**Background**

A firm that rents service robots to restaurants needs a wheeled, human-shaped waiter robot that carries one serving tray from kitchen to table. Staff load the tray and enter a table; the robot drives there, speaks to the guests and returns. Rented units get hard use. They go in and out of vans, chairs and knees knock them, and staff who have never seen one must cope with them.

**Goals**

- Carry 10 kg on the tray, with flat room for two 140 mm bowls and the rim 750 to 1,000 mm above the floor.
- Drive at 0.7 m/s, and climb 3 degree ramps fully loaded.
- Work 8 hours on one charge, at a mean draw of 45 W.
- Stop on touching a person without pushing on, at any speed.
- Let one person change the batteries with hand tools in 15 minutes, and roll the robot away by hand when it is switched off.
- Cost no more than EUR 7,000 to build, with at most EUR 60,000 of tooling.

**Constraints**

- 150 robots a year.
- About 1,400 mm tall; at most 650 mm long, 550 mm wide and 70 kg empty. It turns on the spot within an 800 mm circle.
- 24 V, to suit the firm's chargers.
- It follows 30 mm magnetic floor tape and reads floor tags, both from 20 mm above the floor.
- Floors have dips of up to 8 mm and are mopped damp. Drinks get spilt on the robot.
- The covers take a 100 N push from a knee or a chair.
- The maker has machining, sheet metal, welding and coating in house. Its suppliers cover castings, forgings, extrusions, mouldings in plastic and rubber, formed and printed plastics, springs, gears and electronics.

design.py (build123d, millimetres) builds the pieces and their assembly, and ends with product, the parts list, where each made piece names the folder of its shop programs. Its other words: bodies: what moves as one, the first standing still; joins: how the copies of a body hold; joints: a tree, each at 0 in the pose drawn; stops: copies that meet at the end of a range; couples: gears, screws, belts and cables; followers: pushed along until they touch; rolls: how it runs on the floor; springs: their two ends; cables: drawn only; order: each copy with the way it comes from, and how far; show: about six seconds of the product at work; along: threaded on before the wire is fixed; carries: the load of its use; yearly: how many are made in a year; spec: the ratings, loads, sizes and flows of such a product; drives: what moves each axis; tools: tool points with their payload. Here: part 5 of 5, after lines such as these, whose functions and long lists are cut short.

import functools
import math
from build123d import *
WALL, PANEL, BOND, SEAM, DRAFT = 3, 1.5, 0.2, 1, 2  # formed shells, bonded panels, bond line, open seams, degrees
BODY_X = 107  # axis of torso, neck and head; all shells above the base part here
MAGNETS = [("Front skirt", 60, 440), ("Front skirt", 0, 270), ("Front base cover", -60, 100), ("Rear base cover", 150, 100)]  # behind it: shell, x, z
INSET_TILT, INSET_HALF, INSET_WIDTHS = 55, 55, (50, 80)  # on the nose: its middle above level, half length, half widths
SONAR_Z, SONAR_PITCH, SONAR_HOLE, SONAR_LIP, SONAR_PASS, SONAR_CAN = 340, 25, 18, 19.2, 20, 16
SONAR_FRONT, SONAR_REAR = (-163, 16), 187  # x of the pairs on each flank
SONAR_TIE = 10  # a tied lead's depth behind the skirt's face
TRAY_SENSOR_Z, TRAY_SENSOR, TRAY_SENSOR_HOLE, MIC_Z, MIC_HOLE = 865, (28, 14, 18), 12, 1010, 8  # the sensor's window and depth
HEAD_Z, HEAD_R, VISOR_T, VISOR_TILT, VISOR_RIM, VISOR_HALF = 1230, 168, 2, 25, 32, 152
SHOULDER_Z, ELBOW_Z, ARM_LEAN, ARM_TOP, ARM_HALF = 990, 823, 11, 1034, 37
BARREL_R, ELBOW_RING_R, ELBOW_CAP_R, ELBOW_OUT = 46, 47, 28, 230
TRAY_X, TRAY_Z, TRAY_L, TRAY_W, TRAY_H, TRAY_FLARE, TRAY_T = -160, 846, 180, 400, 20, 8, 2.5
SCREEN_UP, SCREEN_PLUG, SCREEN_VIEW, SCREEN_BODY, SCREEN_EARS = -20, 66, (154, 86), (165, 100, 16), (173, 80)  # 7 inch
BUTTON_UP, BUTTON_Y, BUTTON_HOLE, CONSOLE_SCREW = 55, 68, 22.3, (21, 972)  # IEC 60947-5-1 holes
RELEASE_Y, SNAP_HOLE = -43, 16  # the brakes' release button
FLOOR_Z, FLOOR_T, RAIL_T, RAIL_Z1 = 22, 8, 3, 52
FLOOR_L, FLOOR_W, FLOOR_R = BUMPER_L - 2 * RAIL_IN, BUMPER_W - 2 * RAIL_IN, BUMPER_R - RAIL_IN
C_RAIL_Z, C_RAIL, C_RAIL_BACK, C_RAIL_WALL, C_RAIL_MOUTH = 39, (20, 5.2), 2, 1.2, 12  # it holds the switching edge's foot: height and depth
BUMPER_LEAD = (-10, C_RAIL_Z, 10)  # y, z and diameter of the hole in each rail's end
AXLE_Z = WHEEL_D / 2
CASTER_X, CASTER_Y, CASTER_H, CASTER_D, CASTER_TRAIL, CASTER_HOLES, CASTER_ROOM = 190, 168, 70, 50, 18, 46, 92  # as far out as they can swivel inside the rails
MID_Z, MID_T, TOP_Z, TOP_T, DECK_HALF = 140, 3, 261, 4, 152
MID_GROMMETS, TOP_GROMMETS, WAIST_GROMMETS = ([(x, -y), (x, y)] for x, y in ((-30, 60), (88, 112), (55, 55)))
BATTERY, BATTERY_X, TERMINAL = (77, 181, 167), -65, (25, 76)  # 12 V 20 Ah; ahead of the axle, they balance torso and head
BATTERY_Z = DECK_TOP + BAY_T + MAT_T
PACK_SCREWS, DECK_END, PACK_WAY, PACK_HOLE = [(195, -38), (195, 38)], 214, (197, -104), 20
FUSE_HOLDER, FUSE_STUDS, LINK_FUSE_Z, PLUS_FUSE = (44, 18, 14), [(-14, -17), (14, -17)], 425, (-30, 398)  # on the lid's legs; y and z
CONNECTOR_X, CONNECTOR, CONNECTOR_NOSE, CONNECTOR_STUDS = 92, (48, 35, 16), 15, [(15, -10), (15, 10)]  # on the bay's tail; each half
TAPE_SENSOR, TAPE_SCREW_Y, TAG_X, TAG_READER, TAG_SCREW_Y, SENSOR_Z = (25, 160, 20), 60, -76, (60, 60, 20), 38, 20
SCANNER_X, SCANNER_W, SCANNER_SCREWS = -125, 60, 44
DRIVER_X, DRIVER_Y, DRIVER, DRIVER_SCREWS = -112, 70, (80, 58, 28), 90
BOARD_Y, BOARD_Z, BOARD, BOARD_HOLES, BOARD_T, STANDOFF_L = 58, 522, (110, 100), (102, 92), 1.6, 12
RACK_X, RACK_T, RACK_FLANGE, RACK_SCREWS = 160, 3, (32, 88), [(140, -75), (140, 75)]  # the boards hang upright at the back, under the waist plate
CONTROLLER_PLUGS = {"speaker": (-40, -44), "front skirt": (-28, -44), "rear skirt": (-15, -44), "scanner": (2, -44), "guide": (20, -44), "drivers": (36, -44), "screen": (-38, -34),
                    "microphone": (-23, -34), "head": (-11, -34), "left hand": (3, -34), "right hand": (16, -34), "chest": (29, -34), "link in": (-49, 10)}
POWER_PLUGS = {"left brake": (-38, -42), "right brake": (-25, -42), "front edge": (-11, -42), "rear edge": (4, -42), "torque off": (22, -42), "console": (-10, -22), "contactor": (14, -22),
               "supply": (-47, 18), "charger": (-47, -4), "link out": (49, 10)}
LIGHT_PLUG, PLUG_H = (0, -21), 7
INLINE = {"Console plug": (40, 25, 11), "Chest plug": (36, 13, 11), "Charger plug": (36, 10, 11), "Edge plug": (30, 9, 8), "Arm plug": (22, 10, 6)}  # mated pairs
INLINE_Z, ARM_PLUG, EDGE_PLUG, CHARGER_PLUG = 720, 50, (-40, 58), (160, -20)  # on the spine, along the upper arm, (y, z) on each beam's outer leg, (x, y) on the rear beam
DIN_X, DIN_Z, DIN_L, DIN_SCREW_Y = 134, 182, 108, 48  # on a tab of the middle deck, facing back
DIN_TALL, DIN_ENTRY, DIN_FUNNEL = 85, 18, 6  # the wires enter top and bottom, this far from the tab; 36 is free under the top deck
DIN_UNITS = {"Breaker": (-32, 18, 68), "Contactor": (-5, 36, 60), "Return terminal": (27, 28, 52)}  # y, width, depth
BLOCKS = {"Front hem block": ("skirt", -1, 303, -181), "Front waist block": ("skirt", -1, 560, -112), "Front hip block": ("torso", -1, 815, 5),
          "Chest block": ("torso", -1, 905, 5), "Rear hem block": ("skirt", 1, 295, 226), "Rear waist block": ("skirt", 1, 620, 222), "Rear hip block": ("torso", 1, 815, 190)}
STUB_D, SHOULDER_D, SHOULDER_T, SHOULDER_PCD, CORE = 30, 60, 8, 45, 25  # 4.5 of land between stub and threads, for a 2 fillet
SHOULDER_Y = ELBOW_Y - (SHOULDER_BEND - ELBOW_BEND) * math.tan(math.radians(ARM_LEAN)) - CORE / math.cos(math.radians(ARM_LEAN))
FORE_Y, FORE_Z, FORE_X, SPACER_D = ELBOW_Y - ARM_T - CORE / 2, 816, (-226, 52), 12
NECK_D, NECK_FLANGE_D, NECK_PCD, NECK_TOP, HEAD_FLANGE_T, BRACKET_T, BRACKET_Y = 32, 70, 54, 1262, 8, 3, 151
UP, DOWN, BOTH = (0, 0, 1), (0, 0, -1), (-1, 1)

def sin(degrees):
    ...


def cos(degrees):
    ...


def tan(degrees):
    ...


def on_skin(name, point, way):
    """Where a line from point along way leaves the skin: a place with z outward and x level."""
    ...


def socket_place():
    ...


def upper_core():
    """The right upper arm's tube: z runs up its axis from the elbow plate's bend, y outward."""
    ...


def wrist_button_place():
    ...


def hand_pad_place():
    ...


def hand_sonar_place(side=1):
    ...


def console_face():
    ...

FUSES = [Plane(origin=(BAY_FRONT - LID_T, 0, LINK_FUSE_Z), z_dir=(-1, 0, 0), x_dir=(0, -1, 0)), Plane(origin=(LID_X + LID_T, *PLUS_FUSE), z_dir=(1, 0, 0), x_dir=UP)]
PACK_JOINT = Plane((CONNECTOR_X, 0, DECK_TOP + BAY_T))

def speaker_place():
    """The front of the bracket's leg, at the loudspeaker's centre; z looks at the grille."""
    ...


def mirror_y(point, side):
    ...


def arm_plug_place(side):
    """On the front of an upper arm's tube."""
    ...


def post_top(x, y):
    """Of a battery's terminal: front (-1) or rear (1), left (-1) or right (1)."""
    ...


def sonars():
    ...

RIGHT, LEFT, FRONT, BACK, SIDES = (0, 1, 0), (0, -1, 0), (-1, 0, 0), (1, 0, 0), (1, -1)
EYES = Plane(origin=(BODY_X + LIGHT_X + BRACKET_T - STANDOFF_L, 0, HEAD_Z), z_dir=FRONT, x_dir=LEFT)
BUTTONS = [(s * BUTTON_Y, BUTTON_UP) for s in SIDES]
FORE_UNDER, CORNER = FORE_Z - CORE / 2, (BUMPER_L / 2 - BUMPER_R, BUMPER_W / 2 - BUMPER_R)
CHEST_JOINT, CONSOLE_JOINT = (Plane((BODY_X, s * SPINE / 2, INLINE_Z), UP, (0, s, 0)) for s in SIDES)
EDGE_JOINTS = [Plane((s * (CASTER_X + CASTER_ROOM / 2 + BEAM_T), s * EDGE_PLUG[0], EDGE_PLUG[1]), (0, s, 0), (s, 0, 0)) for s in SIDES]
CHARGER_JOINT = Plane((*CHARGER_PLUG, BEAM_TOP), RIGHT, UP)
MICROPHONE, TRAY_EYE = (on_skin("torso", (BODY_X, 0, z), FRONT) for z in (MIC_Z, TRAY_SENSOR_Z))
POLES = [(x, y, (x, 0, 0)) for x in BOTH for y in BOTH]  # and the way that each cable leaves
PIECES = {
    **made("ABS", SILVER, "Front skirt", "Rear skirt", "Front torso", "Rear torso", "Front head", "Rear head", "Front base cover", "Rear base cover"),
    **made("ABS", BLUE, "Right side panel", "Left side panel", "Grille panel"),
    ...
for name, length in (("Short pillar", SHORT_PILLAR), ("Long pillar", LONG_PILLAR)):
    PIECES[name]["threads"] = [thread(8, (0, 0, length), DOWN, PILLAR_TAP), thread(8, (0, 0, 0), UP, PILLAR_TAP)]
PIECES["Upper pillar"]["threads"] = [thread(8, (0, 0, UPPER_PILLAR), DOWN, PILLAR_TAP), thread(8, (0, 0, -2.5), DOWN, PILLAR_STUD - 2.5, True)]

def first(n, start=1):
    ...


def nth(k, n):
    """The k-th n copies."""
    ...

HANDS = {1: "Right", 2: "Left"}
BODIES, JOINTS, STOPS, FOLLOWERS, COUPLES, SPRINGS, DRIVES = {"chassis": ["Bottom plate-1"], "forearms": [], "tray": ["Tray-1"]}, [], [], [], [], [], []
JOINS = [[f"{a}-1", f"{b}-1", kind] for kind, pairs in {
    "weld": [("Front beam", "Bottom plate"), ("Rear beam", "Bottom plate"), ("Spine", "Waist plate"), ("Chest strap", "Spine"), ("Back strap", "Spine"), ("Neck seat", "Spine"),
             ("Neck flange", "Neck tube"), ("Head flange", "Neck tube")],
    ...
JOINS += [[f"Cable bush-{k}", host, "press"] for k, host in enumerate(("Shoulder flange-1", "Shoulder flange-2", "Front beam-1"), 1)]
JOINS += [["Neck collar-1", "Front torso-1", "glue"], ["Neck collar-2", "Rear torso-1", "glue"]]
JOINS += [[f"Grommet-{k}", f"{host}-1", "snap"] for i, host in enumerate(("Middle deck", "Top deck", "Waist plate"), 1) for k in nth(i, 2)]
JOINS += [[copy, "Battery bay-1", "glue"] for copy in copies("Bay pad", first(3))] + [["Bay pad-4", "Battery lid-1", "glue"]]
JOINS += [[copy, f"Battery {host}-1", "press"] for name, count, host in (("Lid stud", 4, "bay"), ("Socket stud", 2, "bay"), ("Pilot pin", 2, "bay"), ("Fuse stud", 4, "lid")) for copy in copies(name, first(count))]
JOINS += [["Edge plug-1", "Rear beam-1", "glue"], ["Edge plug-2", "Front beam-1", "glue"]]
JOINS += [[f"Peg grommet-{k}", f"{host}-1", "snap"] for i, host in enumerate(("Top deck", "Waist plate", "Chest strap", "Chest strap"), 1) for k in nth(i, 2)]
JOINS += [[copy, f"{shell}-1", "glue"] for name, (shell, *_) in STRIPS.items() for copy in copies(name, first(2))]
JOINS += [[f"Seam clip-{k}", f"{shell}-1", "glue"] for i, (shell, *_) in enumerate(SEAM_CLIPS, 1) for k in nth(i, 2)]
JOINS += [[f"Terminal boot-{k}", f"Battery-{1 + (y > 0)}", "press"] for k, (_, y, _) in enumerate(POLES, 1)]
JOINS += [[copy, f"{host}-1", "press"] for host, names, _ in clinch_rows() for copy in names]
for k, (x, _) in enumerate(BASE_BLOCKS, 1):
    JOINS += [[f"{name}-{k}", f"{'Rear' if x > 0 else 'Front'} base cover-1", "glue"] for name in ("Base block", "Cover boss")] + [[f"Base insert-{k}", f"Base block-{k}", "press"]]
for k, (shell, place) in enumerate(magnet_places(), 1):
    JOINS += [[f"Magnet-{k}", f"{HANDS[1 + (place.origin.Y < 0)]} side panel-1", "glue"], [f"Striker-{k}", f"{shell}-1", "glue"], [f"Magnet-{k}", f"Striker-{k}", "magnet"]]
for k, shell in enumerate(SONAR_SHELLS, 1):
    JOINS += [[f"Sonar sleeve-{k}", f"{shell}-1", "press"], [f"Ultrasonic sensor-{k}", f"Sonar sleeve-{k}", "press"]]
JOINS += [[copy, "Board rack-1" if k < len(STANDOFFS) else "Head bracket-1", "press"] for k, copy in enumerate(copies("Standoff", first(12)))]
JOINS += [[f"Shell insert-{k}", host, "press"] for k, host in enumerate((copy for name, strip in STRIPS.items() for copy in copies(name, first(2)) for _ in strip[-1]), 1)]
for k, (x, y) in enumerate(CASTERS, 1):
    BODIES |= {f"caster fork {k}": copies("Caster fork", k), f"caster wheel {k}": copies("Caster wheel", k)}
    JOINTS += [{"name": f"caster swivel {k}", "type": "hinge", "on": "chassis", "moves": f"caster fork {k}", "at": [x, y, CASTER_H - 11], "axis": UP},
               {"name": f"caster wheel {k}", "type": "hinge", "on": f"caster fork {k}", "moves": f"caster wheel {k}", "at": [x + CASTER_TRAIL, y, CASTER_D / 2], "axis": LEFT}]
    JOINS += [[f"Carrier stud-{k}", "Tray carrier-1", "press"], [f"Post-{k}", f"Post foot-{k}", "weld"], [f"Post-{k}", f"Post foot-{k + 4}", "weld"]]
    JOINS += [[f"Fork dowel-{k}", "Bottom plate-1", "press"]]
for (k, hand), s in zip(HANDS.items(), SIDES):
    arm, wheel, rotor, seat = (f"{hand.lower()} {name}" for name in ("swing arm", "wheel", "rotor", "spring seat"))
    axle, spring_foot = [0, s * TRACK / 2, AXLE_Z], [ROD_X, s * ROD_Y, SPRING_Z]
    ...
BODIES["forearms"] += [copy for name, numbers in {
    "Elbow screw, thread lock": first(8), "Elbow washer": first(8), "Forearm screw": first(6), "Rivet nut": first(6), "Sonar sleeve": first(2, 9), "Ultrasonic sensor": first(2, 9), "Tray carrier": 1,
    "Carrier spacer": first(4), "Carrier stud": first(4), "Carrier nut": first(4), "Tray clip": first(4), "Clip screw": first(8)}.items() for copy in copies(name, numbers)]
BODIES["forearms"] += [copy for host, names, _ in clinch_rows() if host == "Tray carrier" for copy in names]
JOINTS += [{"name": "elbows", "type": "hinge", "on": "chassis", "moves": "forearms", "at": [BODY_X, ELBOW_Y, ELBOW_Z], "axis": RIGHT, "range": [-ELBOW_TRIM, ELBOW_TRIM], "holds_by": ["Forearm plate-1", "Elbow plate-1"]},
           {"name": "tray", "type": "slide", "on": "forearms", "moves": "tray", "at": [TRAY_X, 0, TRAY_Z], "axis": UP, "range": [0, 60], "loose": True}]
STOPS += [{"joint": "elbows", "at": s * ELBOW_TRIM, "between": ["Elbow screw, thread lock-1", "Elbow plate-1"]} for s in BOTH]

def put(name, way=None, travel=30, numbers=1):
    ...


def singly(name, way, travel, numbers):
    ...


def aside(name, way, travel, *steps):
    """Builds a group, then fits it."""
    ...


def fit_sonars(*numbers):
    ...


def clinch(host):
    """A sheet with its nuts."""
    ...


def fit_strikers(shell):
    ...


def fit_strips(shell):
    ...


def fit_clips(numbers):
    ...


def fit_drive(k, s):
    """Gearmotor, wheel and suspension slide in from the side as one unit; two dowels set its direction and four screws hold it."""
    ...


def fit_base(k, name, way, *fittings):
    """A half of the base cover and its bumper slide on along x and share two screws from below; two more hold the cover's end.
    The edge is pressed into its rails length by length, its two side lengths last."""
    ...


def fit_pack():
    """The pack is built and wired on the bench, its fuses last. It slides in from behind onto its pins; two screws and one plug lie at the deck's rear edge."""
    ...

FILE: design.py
def fit_arm(k, s):
    out, inward, hand = (0, s, 0), (0, -s, 0), HANDS[k]
    lean = mirror_y(upper_core().y_dir, s)
    back = mirror_y(-upper_core().y_dir, s)
    return [*aside(f"arm {k}", out, 70, put("Upper arm tube", numbers=k), put("Shoulder plate", back, 30, k), put("Elbow plate", lean, 30, k), put("Rivet nut", back, 20, 6 + k), put("Arm plug", FRONT, 20, k),
                   *aside(f"forearm {k}", inward, 30, put("Forearm plate", numbers=k), put("Forearm tube", inward, 30, k), put("Elbow pin", out, 20, k), put("Rivet nut", DOWN, 20, nth(k, 3))),
                   put("Elbow washer", out, 20, nth(k, 4)), put("Elbow screw, thread lock", out, 20, nth(k, 4)), put(f"{hand} inner arm cover", inward, 60), put("Inner cover screw", back, 25, k)),
            put("Shoulder screw, thread lock", out, 30, nth(k, 4)), put("Cable bush", out, 30, k),
            *aside(f"forearm cover {k}", FRONT, 300, put(f"{hand} forearm cover"), put("Wrist button", mirror_y(wrist_button_place().z_dir, s), 20, k)),
            *aside(f"hand {k}", FRONT, 70, put(f"{hand} hand"), put("Hand pad", mirror_y(hand_pad_place().z_dir, s), 10, k), *fit_sonars(8 + k)),
            put("Forearm screw", DOWN, 30, nth(k, 3)),
            *aside(f"outer cover {k}", out, 50, put(f"{hand} outer arm cover"), put("Elbow ring", out, 10, k)), put("Outer cover screw", BACK, 20, nth(k, 2)), put("Elbow cap", out, 20, k)]


# What needs service is reached from behind: battery pack, boards, breaker and the upper body's plugs all lie behind the rear skirt.
# Bumpers, base covers and drives come off with the robot on blocks.
CONSOLE_OUT = console_face().z_dir
ORDER = [
    put("Bottom plate"), put("Front beam", UP), put("Rear beam", UP), put("Edge plug", BACK, 20, 1), put("Edge plug", FRONT, 20, 2), put("Charger plug", UP),
    *({"put": [f"Caster {name}-{k}" for name in ("plate", "fork", "wheel")], "from": DOWN, "travel": 70} for k in first(4)),
    put("Caster screw", DOWN, 70, first(16)), put("Caster nut", UP, 20, first(16)),
    put("Short pillar", UP, 30, first(4)), put("Long pillar", UP, 60, first(2)), put("Pillar screw, thread lock", DOWN, 70, first(6)),
    put("Cable bush", UP, 20, 3), put("Sensor spacer", DOWN, 50, first(2)), put("Tape sensor", DOWN), put("Tape sensor screw", UP, 45, first(2)),
    put("Tag bridge", UP, 60), put("Bridge screw", UP, 60, first(2)), put("Tag reader", UP, 60), put("Tag reader screw", UP, 60, first(2)),
    *aside("middle deck", UP, 40, *clinch("Middle deck"), put("Grommet", UP, 15, first(2)), put("Bump stop", DOWN, 20, first(2)), put("Bump stop nut", UP, 20, first(2)),
           put("Motor driver", UP, 20, first(2)), put("Driver screw, thread lock", UP, 35, first(4)), put("Laser scanner", UP, 40), put("Scanner screw", DOWN, 15, first(4)),
           put("DIN rail", BACK), put("DIN rail screw", BACK, 20, first(2)), *(put(name, BACK) for name in DIN_UNITS)),
    put("Pillar screw, thread lock", UP, 25, first(2, 7)), put("Upper pillar", UP, 60, first(4)),
    *aside("top deck", UP, 30, *clinch("Top deck"), put("Grommet", UP, 15, first(2, 3)), put("Peg grommet", FRONT, 15, first(2)),
           put("Pack grommet", UP, 15), put("Pack guide", UP, 20, first(2)), put("Guide screw", UP, 20, first(4))),
    *(step for k in first(4) for step in aside(f"post {k}", UP, 80, put("Post", numbers=k), put("Post foot", DOWN, 20, k), put("Post foot", UP, 20, k + 4), *[put("Post tab", FRONT, 40, nth(k - 2, 2))] * (k > 2))),
    *singly("Post screw, thread lock", UP, 30, first(8)), *singly("Post nut", DOWN, 25, first(4)),
    *fit_drive(1, 1), *fit_drive(2, -1), put("Fork dowel", DOWN, 25, first(4)), put("Fork screw, thread lock", DOWN, 25, first(4)), put("Rod screw, thread lock", DOWN, 20, first(2)), put("Rod screw, thread lock", UP, 480, first(2, 3)),
    *aside("upper frame", UP, 60, put("Waist plate"), put("Spine", UP), put("Neck seat", UP), put("Gusset", UP, 30, first(2)), put("Flank bar", BACK, 30, first(2)), put("Chest strap", FRONT), *aside("back strap", BACK, 30, *clinch("Back strap")),
           *(put(name, (0, s, 0), 30, k) for k, s in zip(HANDS, SIDES) for name in ("Shoulder stub", "Shoulder flange")), *(put("Shoulder pin", (0, s, 0), 20, nth(k, 2)) for k, s in zip(HANDS, SIDES)),
           put("Grommet", UP, 15, first(2, 5)), put("Peg grommet", FRONT, 15, first(6, 3)), put("Chest plug", RIGHT), put("Console plug", LEFT)),
    put("Post screw, thread lock", UP, 30, first(8, 9)), put("Post nut", DOWN, 25, first(8, 5)),
    *aside("board rack", BACK, 120, *clinch("Board rack"), put("Standoff", FRONT, 20, first(8)), put("Controller board", BACK), put("Power board", BACK), put("Board screw", BACK, 20, first(8))),
    put("Rack screw, thread lock", UP, 20, first(2)),
    *aside("speaker bracket", UP, 30, *clinch("Speaker bracket")), put("Speaker screw", UP, 20, first(2)),
    put("Loudspeaker", speaker_place().z_dir, 40), put("Speaker screw", speaker_place().z_dir, 20, first(4, 3)),
    *aside("neck", UP, 30, put("Neck tube"), put("Neck flange", DOWN, 20), put("Head flange", UP, 20)), *singly("Neck screw, thread lock", UP, 20, first(4)),
    *aside("head bracket", UP, 80, *clinch("Head bracket"), put("Standoff", BACK, 20, first(4, 9)), put("Light board", FRONT), put("Board screw", FRONT, 20, first(4, 9)),
           put("Ear seat", RIGHT, 20, 1), put("Ear seat", LEFT, 20, 2)),
    put("Neck screw, thread lock", UP, 20, first(4, 5)),
    put("Front head", FRONT, 180), put("Rear head", BACK, 180), put("Visor", (-cos(VISOR_TILT), 0, sin(VISOR_TILT)), 150),
    *(step for k, s in zip(HANDS, SIDES) for step in (put("Ear ring", (0, s, 0), 30, k), put("Ear screw", (0, s, 0), 30, nth(k, 4)), put("Ear cap", (0, s, 0), 20, k))),
    *aside("front skirt", FRONT, 360, put("Front skirt"), *(put(name, BACK, 320) for name in list(BLOCKS)[:3]), put("Grille membrane", BACK, 260), put("Grille panel", FRONT), put("Front lap", BACK, 160),
           *fit_strips("Front skirt"), put("Shell insert", BACK, 20, first(6)), *fit_sonars(*first(5)), *fit_strikers("Front skirt")),
    put("Front shell screw", BACK, 150, first(6)),
    *aside("front torso", FRONT, 180, put("Front torso"), put("Neck collar", UP, 20, 1), put("Chest block", BACK, 150), *fit_strips("Front torso"), put("Shell insert", BACK, 20, first(2, 7)),
           put("Tray sensor", TRAY_EYE.z_dir), put("Microphone", MICROPHONE.z_dir, 15)),
    put("Front shell screw", BACK, 150, first(2, 7)),
    *fit_arm(1, 1), *fit_arm(2, -1), put("Carrier spacer", UP, 50, first(4)),
    *aside("carrier", UP, 60, *clinch("Tray carrier"), put("Carrier stud", UP, 60, first(4)), put("Tray clip", FRONT, 20, first(2)), put("Clip screw", FRONT, 20, first(4)),
           put("Tray clip", BACK, 20, first(2, 3)), put("Clip screw", BACK, 20, first(4, 5))),
    put("Carrier nut", DOWN, 30, first(4)),
    *fit_base(1, "Front base cover", FRONT, put("Nose inset", (-cos(INSET_TILT), 0, sin(INSET_TILT)), 20), put("Slot liner", UP, 20, first(2)), put("Slot wall", UP, 20, first(2))),
    *fit_base(2, "Rear base cover", BACK, put("Charge socket", socket_place().z_dir), put("Socket nut", -socket_place().z_dir)),
    *fit_pack(),
    *aside("rear torso", BACK, 160, put("Rear torso"), put("Neck collar", UP, 20, 2), put("Rear lap", FRONT, 160), *fit_clips((7, 8)),
           *aside("console", BACK, 80, put("Console"), put("Touch screen", FRONT, 70), put("Screen screw", -CONSOLE_OUT, 15, first(4)), put("Power switch", CONSOLE_OUT), put("Release button", CONSOLE_OUT),
                  put("Emergency stop button", CONSOLE_OUT, 50), put("Start button", CONSOLE_OUT, 50), put("Button nut", -CONSOLE_OUT, 45, first(2)))),
    put("Rear shell screw, thread lock", BACK, 80, first(2, 7)),
    *aside("rear skirt", BACK, 170, put("Rear skirt"), *(put(name, FRONT, 160) for name in list(BLOCKS)[4:]), *fit_clips(first(6)), *fit_sonars(6, 7, 8)), put("Rear shell screw, thread lock", BACK, 80, first(6)),
    *(step for k, s in zip(HANDS, SIDES) for step in aside(f"side panel {k}", (0, s, 0), 30, put(f"{HANDS[k]} side panel"), put("Magnet", (0, -s, 0), 50, nth(k, len(MAGNETS))))),
    put("Tray", UP, 40)]


# ================================================================ cables
def body_at(point):
    return "forearms" if abs(point.Y) > 140 and point.Z > 760 and point.X < BODY_X - BARREL_R else "chassis"


def cable(d, colour, *corners, start=None):
    """A cable along straight runs between corners, bent at a little over three diameters."""
    points = [Vector(p) for p in corners]
    ways = [(b - a).normalized() for a, b in zip(points, points[1:])]
    through = [(points[0], ways[0])]
    for point, before, after in zip(points[1:], ways, ways[1:]):
        reach = 3.3 * d * tan(before.get_angle(after) / 2)
        through += [(point - before * reach, before), (point + after * reach, after)]
    through.append((points[-1], ways[-1]))
    return {"d": d, "finish": f"{colour} rubber", "through": [[start if start and k < 3 else body_at(p), [round(v, 1) for v in p], [round(v, 3) for v in way]] for k, (p, way) in enumerate(through)]}


def twin(d, colour, *corners):
    """Out and back: two wires side by side, the second one black."""
    return [cable(d, shade, *(Vector(p) + Vector(1, 1, 1) * s * 0.36 * d for p in corners)) for s, shade in zip(BOTH, (colour, "black"))]


def plug(name, lane):
    """From a socket of the controller or of the power board, straight back to x = lane."""
    (u, v), side = (CONTROLLER_PLUGS[name], 1) if name in CONTROLLER_PLUGS else (POWER_PLUGS[name], -1)
    return [(x, side * BOARD_Y + u, BOARD_Z + v) for x in (RACK_X + STANDOFF_L + BOARD_T + PLUG_H, lane)]


def lead(name, lane, way, u, v, z, y=None):
    """From a socket round the rack's lower edge, where drips fall off, and through the hole at way to the height z."""
    start, under = plug(name, lane), DRIP_Z[z > BOARD_Z]
    y = y or round(0.85 * start[0][1])
    return [*start, (lane, y, under), (RACK_X - 30, y, under), *via(way, u, v, under, z)]


def terminal(name, z, shift=0):
    """From a DIN unit's upper or lower terminal, straight up or down to z."""
    return [(DIN_X + DIN_ENTRY, DIN_UNITS[name][0] + shift, height) for height in (DIN_Z + math.copysign(DIN_TALL / 2 - DIN_FUNNEL, z - DIN_Z), z)]


def round_tab(name, lane, shift, x, y, z):
    """From a DIN unit's terminal, at the height lane across to x and y, and there up or down to z."""
    return [*terminal(name, lane, shift), (x, y, lane), (x, y, z)]


def inline(name, place, end, reach, shift=0):
    """Out of one end (-1, 1) of an inline plug."""
    length, _, height = INLINE[name]
    return [place.from_local_coords((end * (length / 2 + x), shift, height / 2)) for x in (0, reach)]


def via(grommet, u, v, *heights):
    return [(grommet[0] + u, grommet[1] + v, z) for z in heights]


def behind(plane, u, v, *depths):
    return [plane.from_local_coords((u, v, -depth)) for depth in depths]


def pole(x, y, way):
    """From the side of a battery's post."""
    return post_top(x, y) + Vector(way) * 6 - Vector(0, 0, 2.5)


def pack_cables():
    """The series link through its fuse, plus through its own fuse, both poles to the socket, and from the plug through a grommet of their own to the DIN rail."""
    fuse = lambda plane, end, reach: [plane.from_local_coords((end * (FUSE_HOLDER[0] / 2 + u), 0, FUSE_HOLDER[2] / 2)) for u in (0, reach)]
    (length, _, height), (link, plus) = CONNECTOR, FUSES
    front, rear, z, under = link.offset(FUSE_HOLDER[2] / 2).origin.X, plus.offset(FUSE_HOLDER[2] / 2).origin.X, PACK_JOINT.origin.Z + height / 2, TOP_Z - 19.5
    post = lambda k: [pole(*POLES[k]), ((front, rear)[k > 1], pole(*POLES[k]).Y, POLE_Z)]
    to_socket = lambda s: [(rear, -s * PLUS_FUSE[0], z + 45), (CONNECTOR_X - 22, s * 8, z), (CONNECTOR_X, s * 8, z)]
    from_plug = lambda s: [(CONNECTOR_X + 2 * length - CONNECTOR_NOSE, s * 8, z), (PACK_WAY[0] + s * 2.8, s * 8, z), *via(PACK_WAY, s * 2.8, -1.5, z, under)]
    return [*(cable(5, "black", *post(k), *fuse(link, end, 14)[::-1]) for k, end in enumerate(SIDES)),
            cable(5, "red", *post(2), (rear, PLUS_FUSE[0], POLE_Z), fuse(plus, 1, 0)[0]), cable(5, "red", fuse(plus, -1, 0)[0], *to_socket(-1)),
            cable(5, "black", *post(3), (rear, -PLUS_FUSE[0], PLUS_FUSE[1]), *to_socket(1)),
            cable(5, "red", *from_plug(-1), *terminal("Breaker", under)[::-1]), cable(5, "black", *from_plug(1), *terminal("Return terminal", under, -8)[::-1])]


def drive_cables(s):
    """Motor, encoder and brake leads hang in a loop that follows the swing arm; supply and return leads reach the driver from behind."""
    hand, grommet, top = HANDS[1 + (s < 0)].lower(), MID_GROMMETS[s > 0], TOP_GROMMETS[s > 0]
    rise = lambda r, y, loop, u, v, low, high: [(-r, s * y, AXLE_Z), (loop, s * y, AXLE_Z), (loop, grommet[1] + s * v, low), *via(grommet, u, s * v, low, high)]
    return [cable(5, "black", *rise(30, 66, -68, -1, 6, 115, 163), (DRIVER_FACE, s * 66, 163), start=f"{hand} swing arm"),
            cable(3, "black", *rise(22, 15, -54, 1, -7, 124, 164), (DRIVER_FACE, s * 53, 164), start=f"{hand} swing arm"),
            cable(3, "black", *rise(27, 32, -62, -5, -1, 120, 212), *lead(f"{hand} brake", 194, top, -8, 0, 212)[::-1], start=f"{hand} swing arm"),
            *(cable(3.5, colour, *round_tab(name, lane, shift, x, s * 36, z), (40, s * y, z), (DRIVER_FACE, s * y, z))
              for colour, name, lane, shift, x, y, z in (("red", "Contactor", 237, 3 + 5 * s, 116, 87, 160), ("black", "Return terminal", 243, 5 + 3 * s, 104, 81, 153)))]


def hand_cables(s):
    """Up the spine and through the shoulder to the arm's plug, then under the forearm's tube."""
    hand, button, joint = hand_sonar_place(s), wrist_button_place(), arm_plug_place(s)
    x, y, z = BODY_X - CORE / 2 - INLINE["Arm plug"][2] / 2, FORE_Y + 11, FORE_UNDER - 2.5
    shoulder = [(BODY_X, 40, SHOULDER_Z), (BODY_X, SHOULDER_Y + 14, SHOULDER_Z)]
    forearm = [(x, y - 3, z), (FORE_X[1] - 60, y - 3, z), (FORE_X[1] - 90, y, z), (FORE_X[0] - 6, y, z)]
    wrist = [(FORE_X[0] - 8, y, z - 4), (button.origin.X, y, z - 4), button.offset(-9).origin]
    return [cable(3, "grey", *lead(("left", "right")[s > 0] + " hand", 200, (BODY_X, 0), -5, s * 6, SHOULDER_Z), *(mirror_y(p, s) for p in shoulder), *inline("Arm plug", joint, 1, 35)[::-1]),
            cable(3, "grey", *inline("Arm plug", joint, -1, 35), *(mirror_y(p, s) for p in forearm), *behind(hand, -s * 12, 2, 32, 20)),
            *twin(1.2, "grey", *behind(hand, -s * 18, -6, 20, 32), *(mirror_y(p, s) for p in wrist))]


def sonar_link(a, b, s):
    """From one ultrasonic pair to the next. Ahead of the batteries it is tied to the skirt, clear of the lid's edge."""
    middle = (a.origin + b.origin) / 2
    tie = behind(on_skin("skirt", (0, middle.Y, SONAR_Z), FRONT), 0, 0, SONAR_TIE) if middle.X < SONAR_FRONT[0] else []
    return cable(3, "grey", *behind(a, 12 * s, 0, 20, 34), *tie, *behind(b, -12 * s, 0, 34, 20))


def skirt_cables():
    """Each half of the skirt has its own chain of ultrasonic sensors and its own plug; the rear one hangs in a loop that lets the shell stand 300 off."""
    places = sonars()
    front, rear = places[:5], places[5:8]
    links = [sonar_link(a, b, s) for s, chain in zip(SIDES, (front, rear)) for a, b in zip(chain, chain[1:])]
    start = plug("rear skirt", 206)
    loop = [(206, start[0][1], 420), (206, -60, 420), (206, -60, 385), (190, 135, 385)]
    return [cable(3, "grey", *lead("front skirt", 200, (60, 145), 0, 0, SONAR_Z), *behind(front[0], -12, 0, 45, 20)), cable(3, "grey", *start, *loop, *behind(rear[0], 12, 0, 45, 20)), *links]


def edge_cables(s):
    """A bumper's lead lies in a loop behind its rail, so that the plug is reached with the bumper drawn off."""
    joint, (y, z, _) = EDGE_JOINTS[s < 0], BUMPER_LEAD
    out = inline("Edge plug", joint, 1, 175)
    return twin(1.6, "yellow", *out, (out[1].X, out[1].Y, z), (out[1].X, s * y, z), (s * (FLOOR_L / 2 + RAIL_T + C_RAIL[1]), s * y, z))


def console_lead(shift, z, *corners):
    """From the console's plug, back under the strap."""
    start = inline("Console plug", CONSOLE_JOINT, 1, z - INLINE_Z - INLINE["Console plug"][0] / 2, shift)
    return [*start, (start[0].X, -55 - shift, z), *corners]


(LEFT_WAY, RIGHT_WAY), (LEFT_WAIST, RIGHT_WAIST) = TOP_GROMMETS, WAIST_GROMMETS
DRIVER_FACE, POLE_Z, DRIP_Z = DRIVER_X + DRIVER[0] / 2, BATTERY_Z + BATTERY[2] + 3.5, (457, 463)
REAR_EDGE, FRONT_EDGE = (inline("Edge plug", joint, -1, 20) for joint in EDGE_JOINTS)

# Rails. 24 V, 25 A: two 12 V 20 Ah batteries in series, with a 25 A fuse in their link and another 60 from the plus post; then the pack's plug, breaker 20 A, contactor,
# and two drivers (5 A rated, 11 A peak each), on 4, 2.5 and 1.5 mm2 wire. The return terminal is bonded to the chassis by 4 mm2 at a screw of the DIN rail.
# 24 V, 3 A logic branch: from the breaker, ahead of the contactor, on 1.5 mm2 to the power board, then through its fuse and the power switch.
# With that switch off, coil and contactor drop and nothing draws; the charger (2 A) still feeds the batteries through its own fuse and diode.
# 12 V, 2 A and 5 V, 2 A: converters on the power board, by the link cable to the controller, which makes 3.3 V, 0.5 A.
# Each driver feeds its motor, reads its encoder, and takes its commands by CAN from the controller; it ramps at 0.5 m/s2, so that drinks stay in their cups.
# Stop loop: stop button, rear edge, front edge and the contactor's own auxiliary contact lie in series with its coil, so it stays out until the start button is pressed.
# The start button bridges the edges, never the stop button: while it is held, the robot may creep off what it has touched, away from the edge that reads pressed.
# Second channel: the loop also feeds both drivers' safe torque off inputs and the brakes' relay, through the stop button's second contact.
# Brakes (24 V, 0.25 A each): their relay has a transistor and a controller output of its own. They lift once both drivers report that they hold, and set again after the ramp at every halt.
# Only stop button and edges drop them at speed; a 26 V clamp lets them grip within 35 ms.
# The release button lifts them through a 1 A fuse and the stop button's third contact, ahead of the switch: while it is held, a switched-off robot rolls by hand, but the stop button always sets them.
# The controller reads each step of the loop, the contactor's mirror contact, the release line and the brakes' voltage. It halts and refuses to run on a welded contact or a stuck start or release button.
# Scanner and sonars slow the robot and halt it 200 short of what they see. The bumper is for contact at the creep of 0.1 m/s: 2 to switch, 3.5 of delay and 3.3 of braking lie within its stroke.
# Two RS-485 lines with supply from the controller: tape sensor and tag reader (12 V); skirt and hand sonars and the tray sensor (5 V), which has no say in halting.
# Each wrist button is read by its hand's sonar.
# Scanner and screen (12 V) have serial ports; microphone, loudspeaker and the light board (5 V) have plugs of their own. Only sockets with the same wiring take the same plug.
CABLES = [
    *pack_cables(),
    cable(4, "red", *terminal("Breaker", 125, 3), *terminal("Contactor", 125, 8)[::-1]),
    cable(3, "red", *round_tab("Breaker", 128, -4, 138, -76, 240), *lead("supply", 206, LEFT_WAY, 7, 4, 240, -96)[::-1]),
    cable(3, "black", *round_tab("Return terminal", 118, -8, 128, -68, 233), *lead("supply", 211, LEFT_WAY, 1, 8, 233, -92)[::-1]),
    cable(5, "green", *round_tab("Return terminal", 122, 2, DIN_X + 26, DIN_SCREW_Y + 15, DIN_Z), (DIN_X + 2.6, DIN_SCREW_Y + 2.5, DIN_Z)),
    cable(4, "grey", *terminal("Contactor", 238, -12), (128, -40, 238), (104, -70, 224), *lead("contactor", 200, LEFT_WAY, -5, 6, 224)[::-1]),
    cable(2, "grey", *plug("link in", 196), *plug("link out", 196)[::-1]),  # flat, 16 ways
    cable(4, "red", *lead("charger", 200, LEFT_WAY, 7, -3, 200, -87), (118, -74, 200), (CHARGER_PLUG[0], -74, 200), *inline("Charger plug", CHARGER_JOINT, -1, 36)[::-1]),
    *twin(2.2, "red", *inline("Charger plug", CHARGER_JOINT, 1, 85), (185, 83, 80), (185, -80, 80), (205, -80, 80), *behind(socket_place(), 0, 0, 50, 18)),
    *drive_cables(1), *drive_cables(-1),
    cable(3, "violet", *lead("drivers", 194, RIGHT_WAY, -5, -6, 196), (-20, 47, 196), (-52, 47, 160), (DRIVER_FACE, 47, 160)),
    cable(3, "yellow", *lead("torque off", 194, LEFT_WAY, -5, -6, 196), (-20, -47, 196), (-52, -47, 160), (DRIVER_FACE, -47, 160)),
    *(cable(3, colour, (DRIVER_FACE, y, 152), (x, y, 152), (x, -y, 152), (DRIVER_FACE, -y, 152)) for colour, x, y in (("violet", -56, 46), ("yellow", -50, 52))),
    cable(3, "grey", *lead("scanner", 194, RIGHT_WAY, 2, -8, 186), (-20, 0, 162), (SCANNER_X + SCANNER_W / 2, 0, 162)),
    cable(3, "grey", *lead("guide", 194, RIGHT_WAY, -5, 6, 204), *via(MID_GROMMETS[1], 7, 1, 204, 128), (-CASTER_X - 3, 0, 128), (-CASTER_X - 3, 0, SENSOR_Z + TAPE_SENSOR[2])),
    cable(3, "grey", *via((3 - CASTER_X, 0), 0, 0, SENSOR_Z + TAPE_SENSOR[2], 95), *via((TAG_X, 0), 0, 0, 95, SENSOR_Z + TAG_READER[2])),
    cable(3, "yellow", *lead("front edge", 194, LEFT_WAY, 1, -8, 188), *via(MID_GROMMETS[0], 7, -1, 188, 132), (-130, -50, 132), (FRONT_EDGE[1].X, FRONT_EDGE[1].Y, 95), *FRONT_EDGE[::-1]),
    cable(3, "yellow", *lead("rear edge", 194, RIGHT_WAY, 7, 3, 200), (118, 80, 200), (150, 80, 200), (150, 80, 112), (REAR_EDGE[1].X, REAR_EDGE[1].Y, 105), *REAR_EDGE[::-1]),

    *edge_cables(1), *edge_cables(-1),
    cable(5, "yellow", *lead("console", 202, LEFT_WAIST, 0, -4, 630), *inline("Console plug", CONSOLE_JOINT, -1, 20, -5)[::-1]),
    cable(3, "grey", *lead("screen", 194, LEFT_WAIST, 0, 5, 630), *inline("Console plug", CONSOLE_JOINT, -1, 15, 7)[::-1]),
    cable(3, "grey", *console_lead(-9, 756, (150, -46, 756), (150, 76, 756), (176, 76, 790), *behind(console_face(), SCREEN_PLUG, SCREEN_UP, 70, WALL + SCREEN_BODY[2]))),
    *twin(2.5, "yellow", *console_lead(-4, 763, (160, -51, 763), (160, BUTTON_Y, 763), *behind(console_face(), *BUTTONS[0], 75, 40))),  # two cores for each channel, and the release button's feed
    *twin(2, "red", *console_lead(1, 770, (205, -62, 770), (205, -62, 842), (205, 0, 842), *behind(console_face(), 0, BUTTON_UP, 32, 17))),
    cable(1.6, "blue", *console_lead(5, 776, (165, -62, 776), (196, -56, 820), *behind(console_face(), RELEASE_Y, BUTTON_UP - 3, 28, 9))),
    cable(1.6, "blue", *behind(console_face(), RELEASE_Y, BUTTON_UP + 3, 9, 22), *behind(console_face(), RELEASE_Y + 10, BUTTON_UP + 13, 22),
          *behind(console_face(), BUTTON_Y - 14, BUTTON_UP + 13, 22, 50), *behind(console_face(), BUTTON_Y - 4, BUTTON_UP + 4, 50, 40)),
    *twin(1.6, "grey", *console_lead(9, 782, (160, -BUTTON_Y, 782), *behind(console_face(), *BUTTONS[1], 75, 32))),
    *twin(1.6, "red", *lead("speaker", 194, RIGHT_WAIST, -6, -4, 640), *behind(speaker_place(), 0, 0, 45, 26)),
    cable(3, "grey", *lead("chest", 200, RIGHT_WAIST, 4, 4, 630), *inline("Chest plug", CHEST_JOINT, -1, 20, 3)[::-1]),
    *twin(1.2, "grey", *lead("microphone", 194, RIGHT_WAIST, 2, -5, 630), *inline("Chest plug", CHEST_JOINT, -1, 15, -3)[::-1]),
    cable(3, "grey", *inline("Chest plug", CHEST_JOINT, 1, 35, 3), (-2, 64, 780), (-2, 64, TRAY_SENSOR_Z), *behind(TRAY_EYE, 0, 0, 32, TRAY_SENSOR[2])),
    *twin(1.2, "grey", *inline("Chest plug", CHEST_JOINT, 1, 25, -3), (30, 62, 770), (30, 62, 940), *behind(MICROPHONE, 0, 0, 30, 8.5)),
    cable(3, "grey", *lead("head", 200, (BODY_X, 0), 4, 0, NECK_TOP + 25), (BODY_X - 60, 0, NECK_TOP + 25), (BODY_X - 60, 50, NECK_TOP + 10), (BODY_X - 60, 50, HEAD_Z - 45),
          *behind(EYES, LIGHT_PLUG[0], -45, 0, -28), *behind(EYES, *LIGHT_PLUG, -28, -BOARD_T - PLUG_H)),
    *hand_cables(1), *hand_cables(-1), *skirt_cables()]


product = {
    "name": "Restaurant waiter robot with a serving tray", "yearly": 150,
    "pieces": PIECES, "bodies": BODIES, "joins": JOINS, "joints": JOINTS, "stops": STOPS, "followers": FOLLOWERS, "couples": COUPLES, "springs": SPRINGS, "drives": DRIVES,
    "rolls": {"along": FRONT, "wheels": [["right wheel", "Tyre-1"], ["left wheel", "Tyre-2"], *([f"caster wheel {k}", f"Caster wheel-{k}"] for k in first(4))]},
    "tools": [{"on": "Tray carrier-1", "at": [TRAY_X, 0, TRAY_Z], "payload_kg": 10}],
    "carries": [{"on": ["Tray-1"], "newtons": 100}],
    "cables": CABLES, "order": ORDER,
    "show": [{"light": True, "seconds": 0.5}, {"move": {"roll": 700}, "seconds": 2.5}, {"move": {"tray": 60}, "seconds": 1}, {"move": {"tray": 0}, "seconds": 1}, {"move": {"roll": 0}, "seconds": 2}],
    "spec": {"size": [None, None, 1400], "grams": 60000, "volts": 24, "watts": 45, "run_hours": 8}}
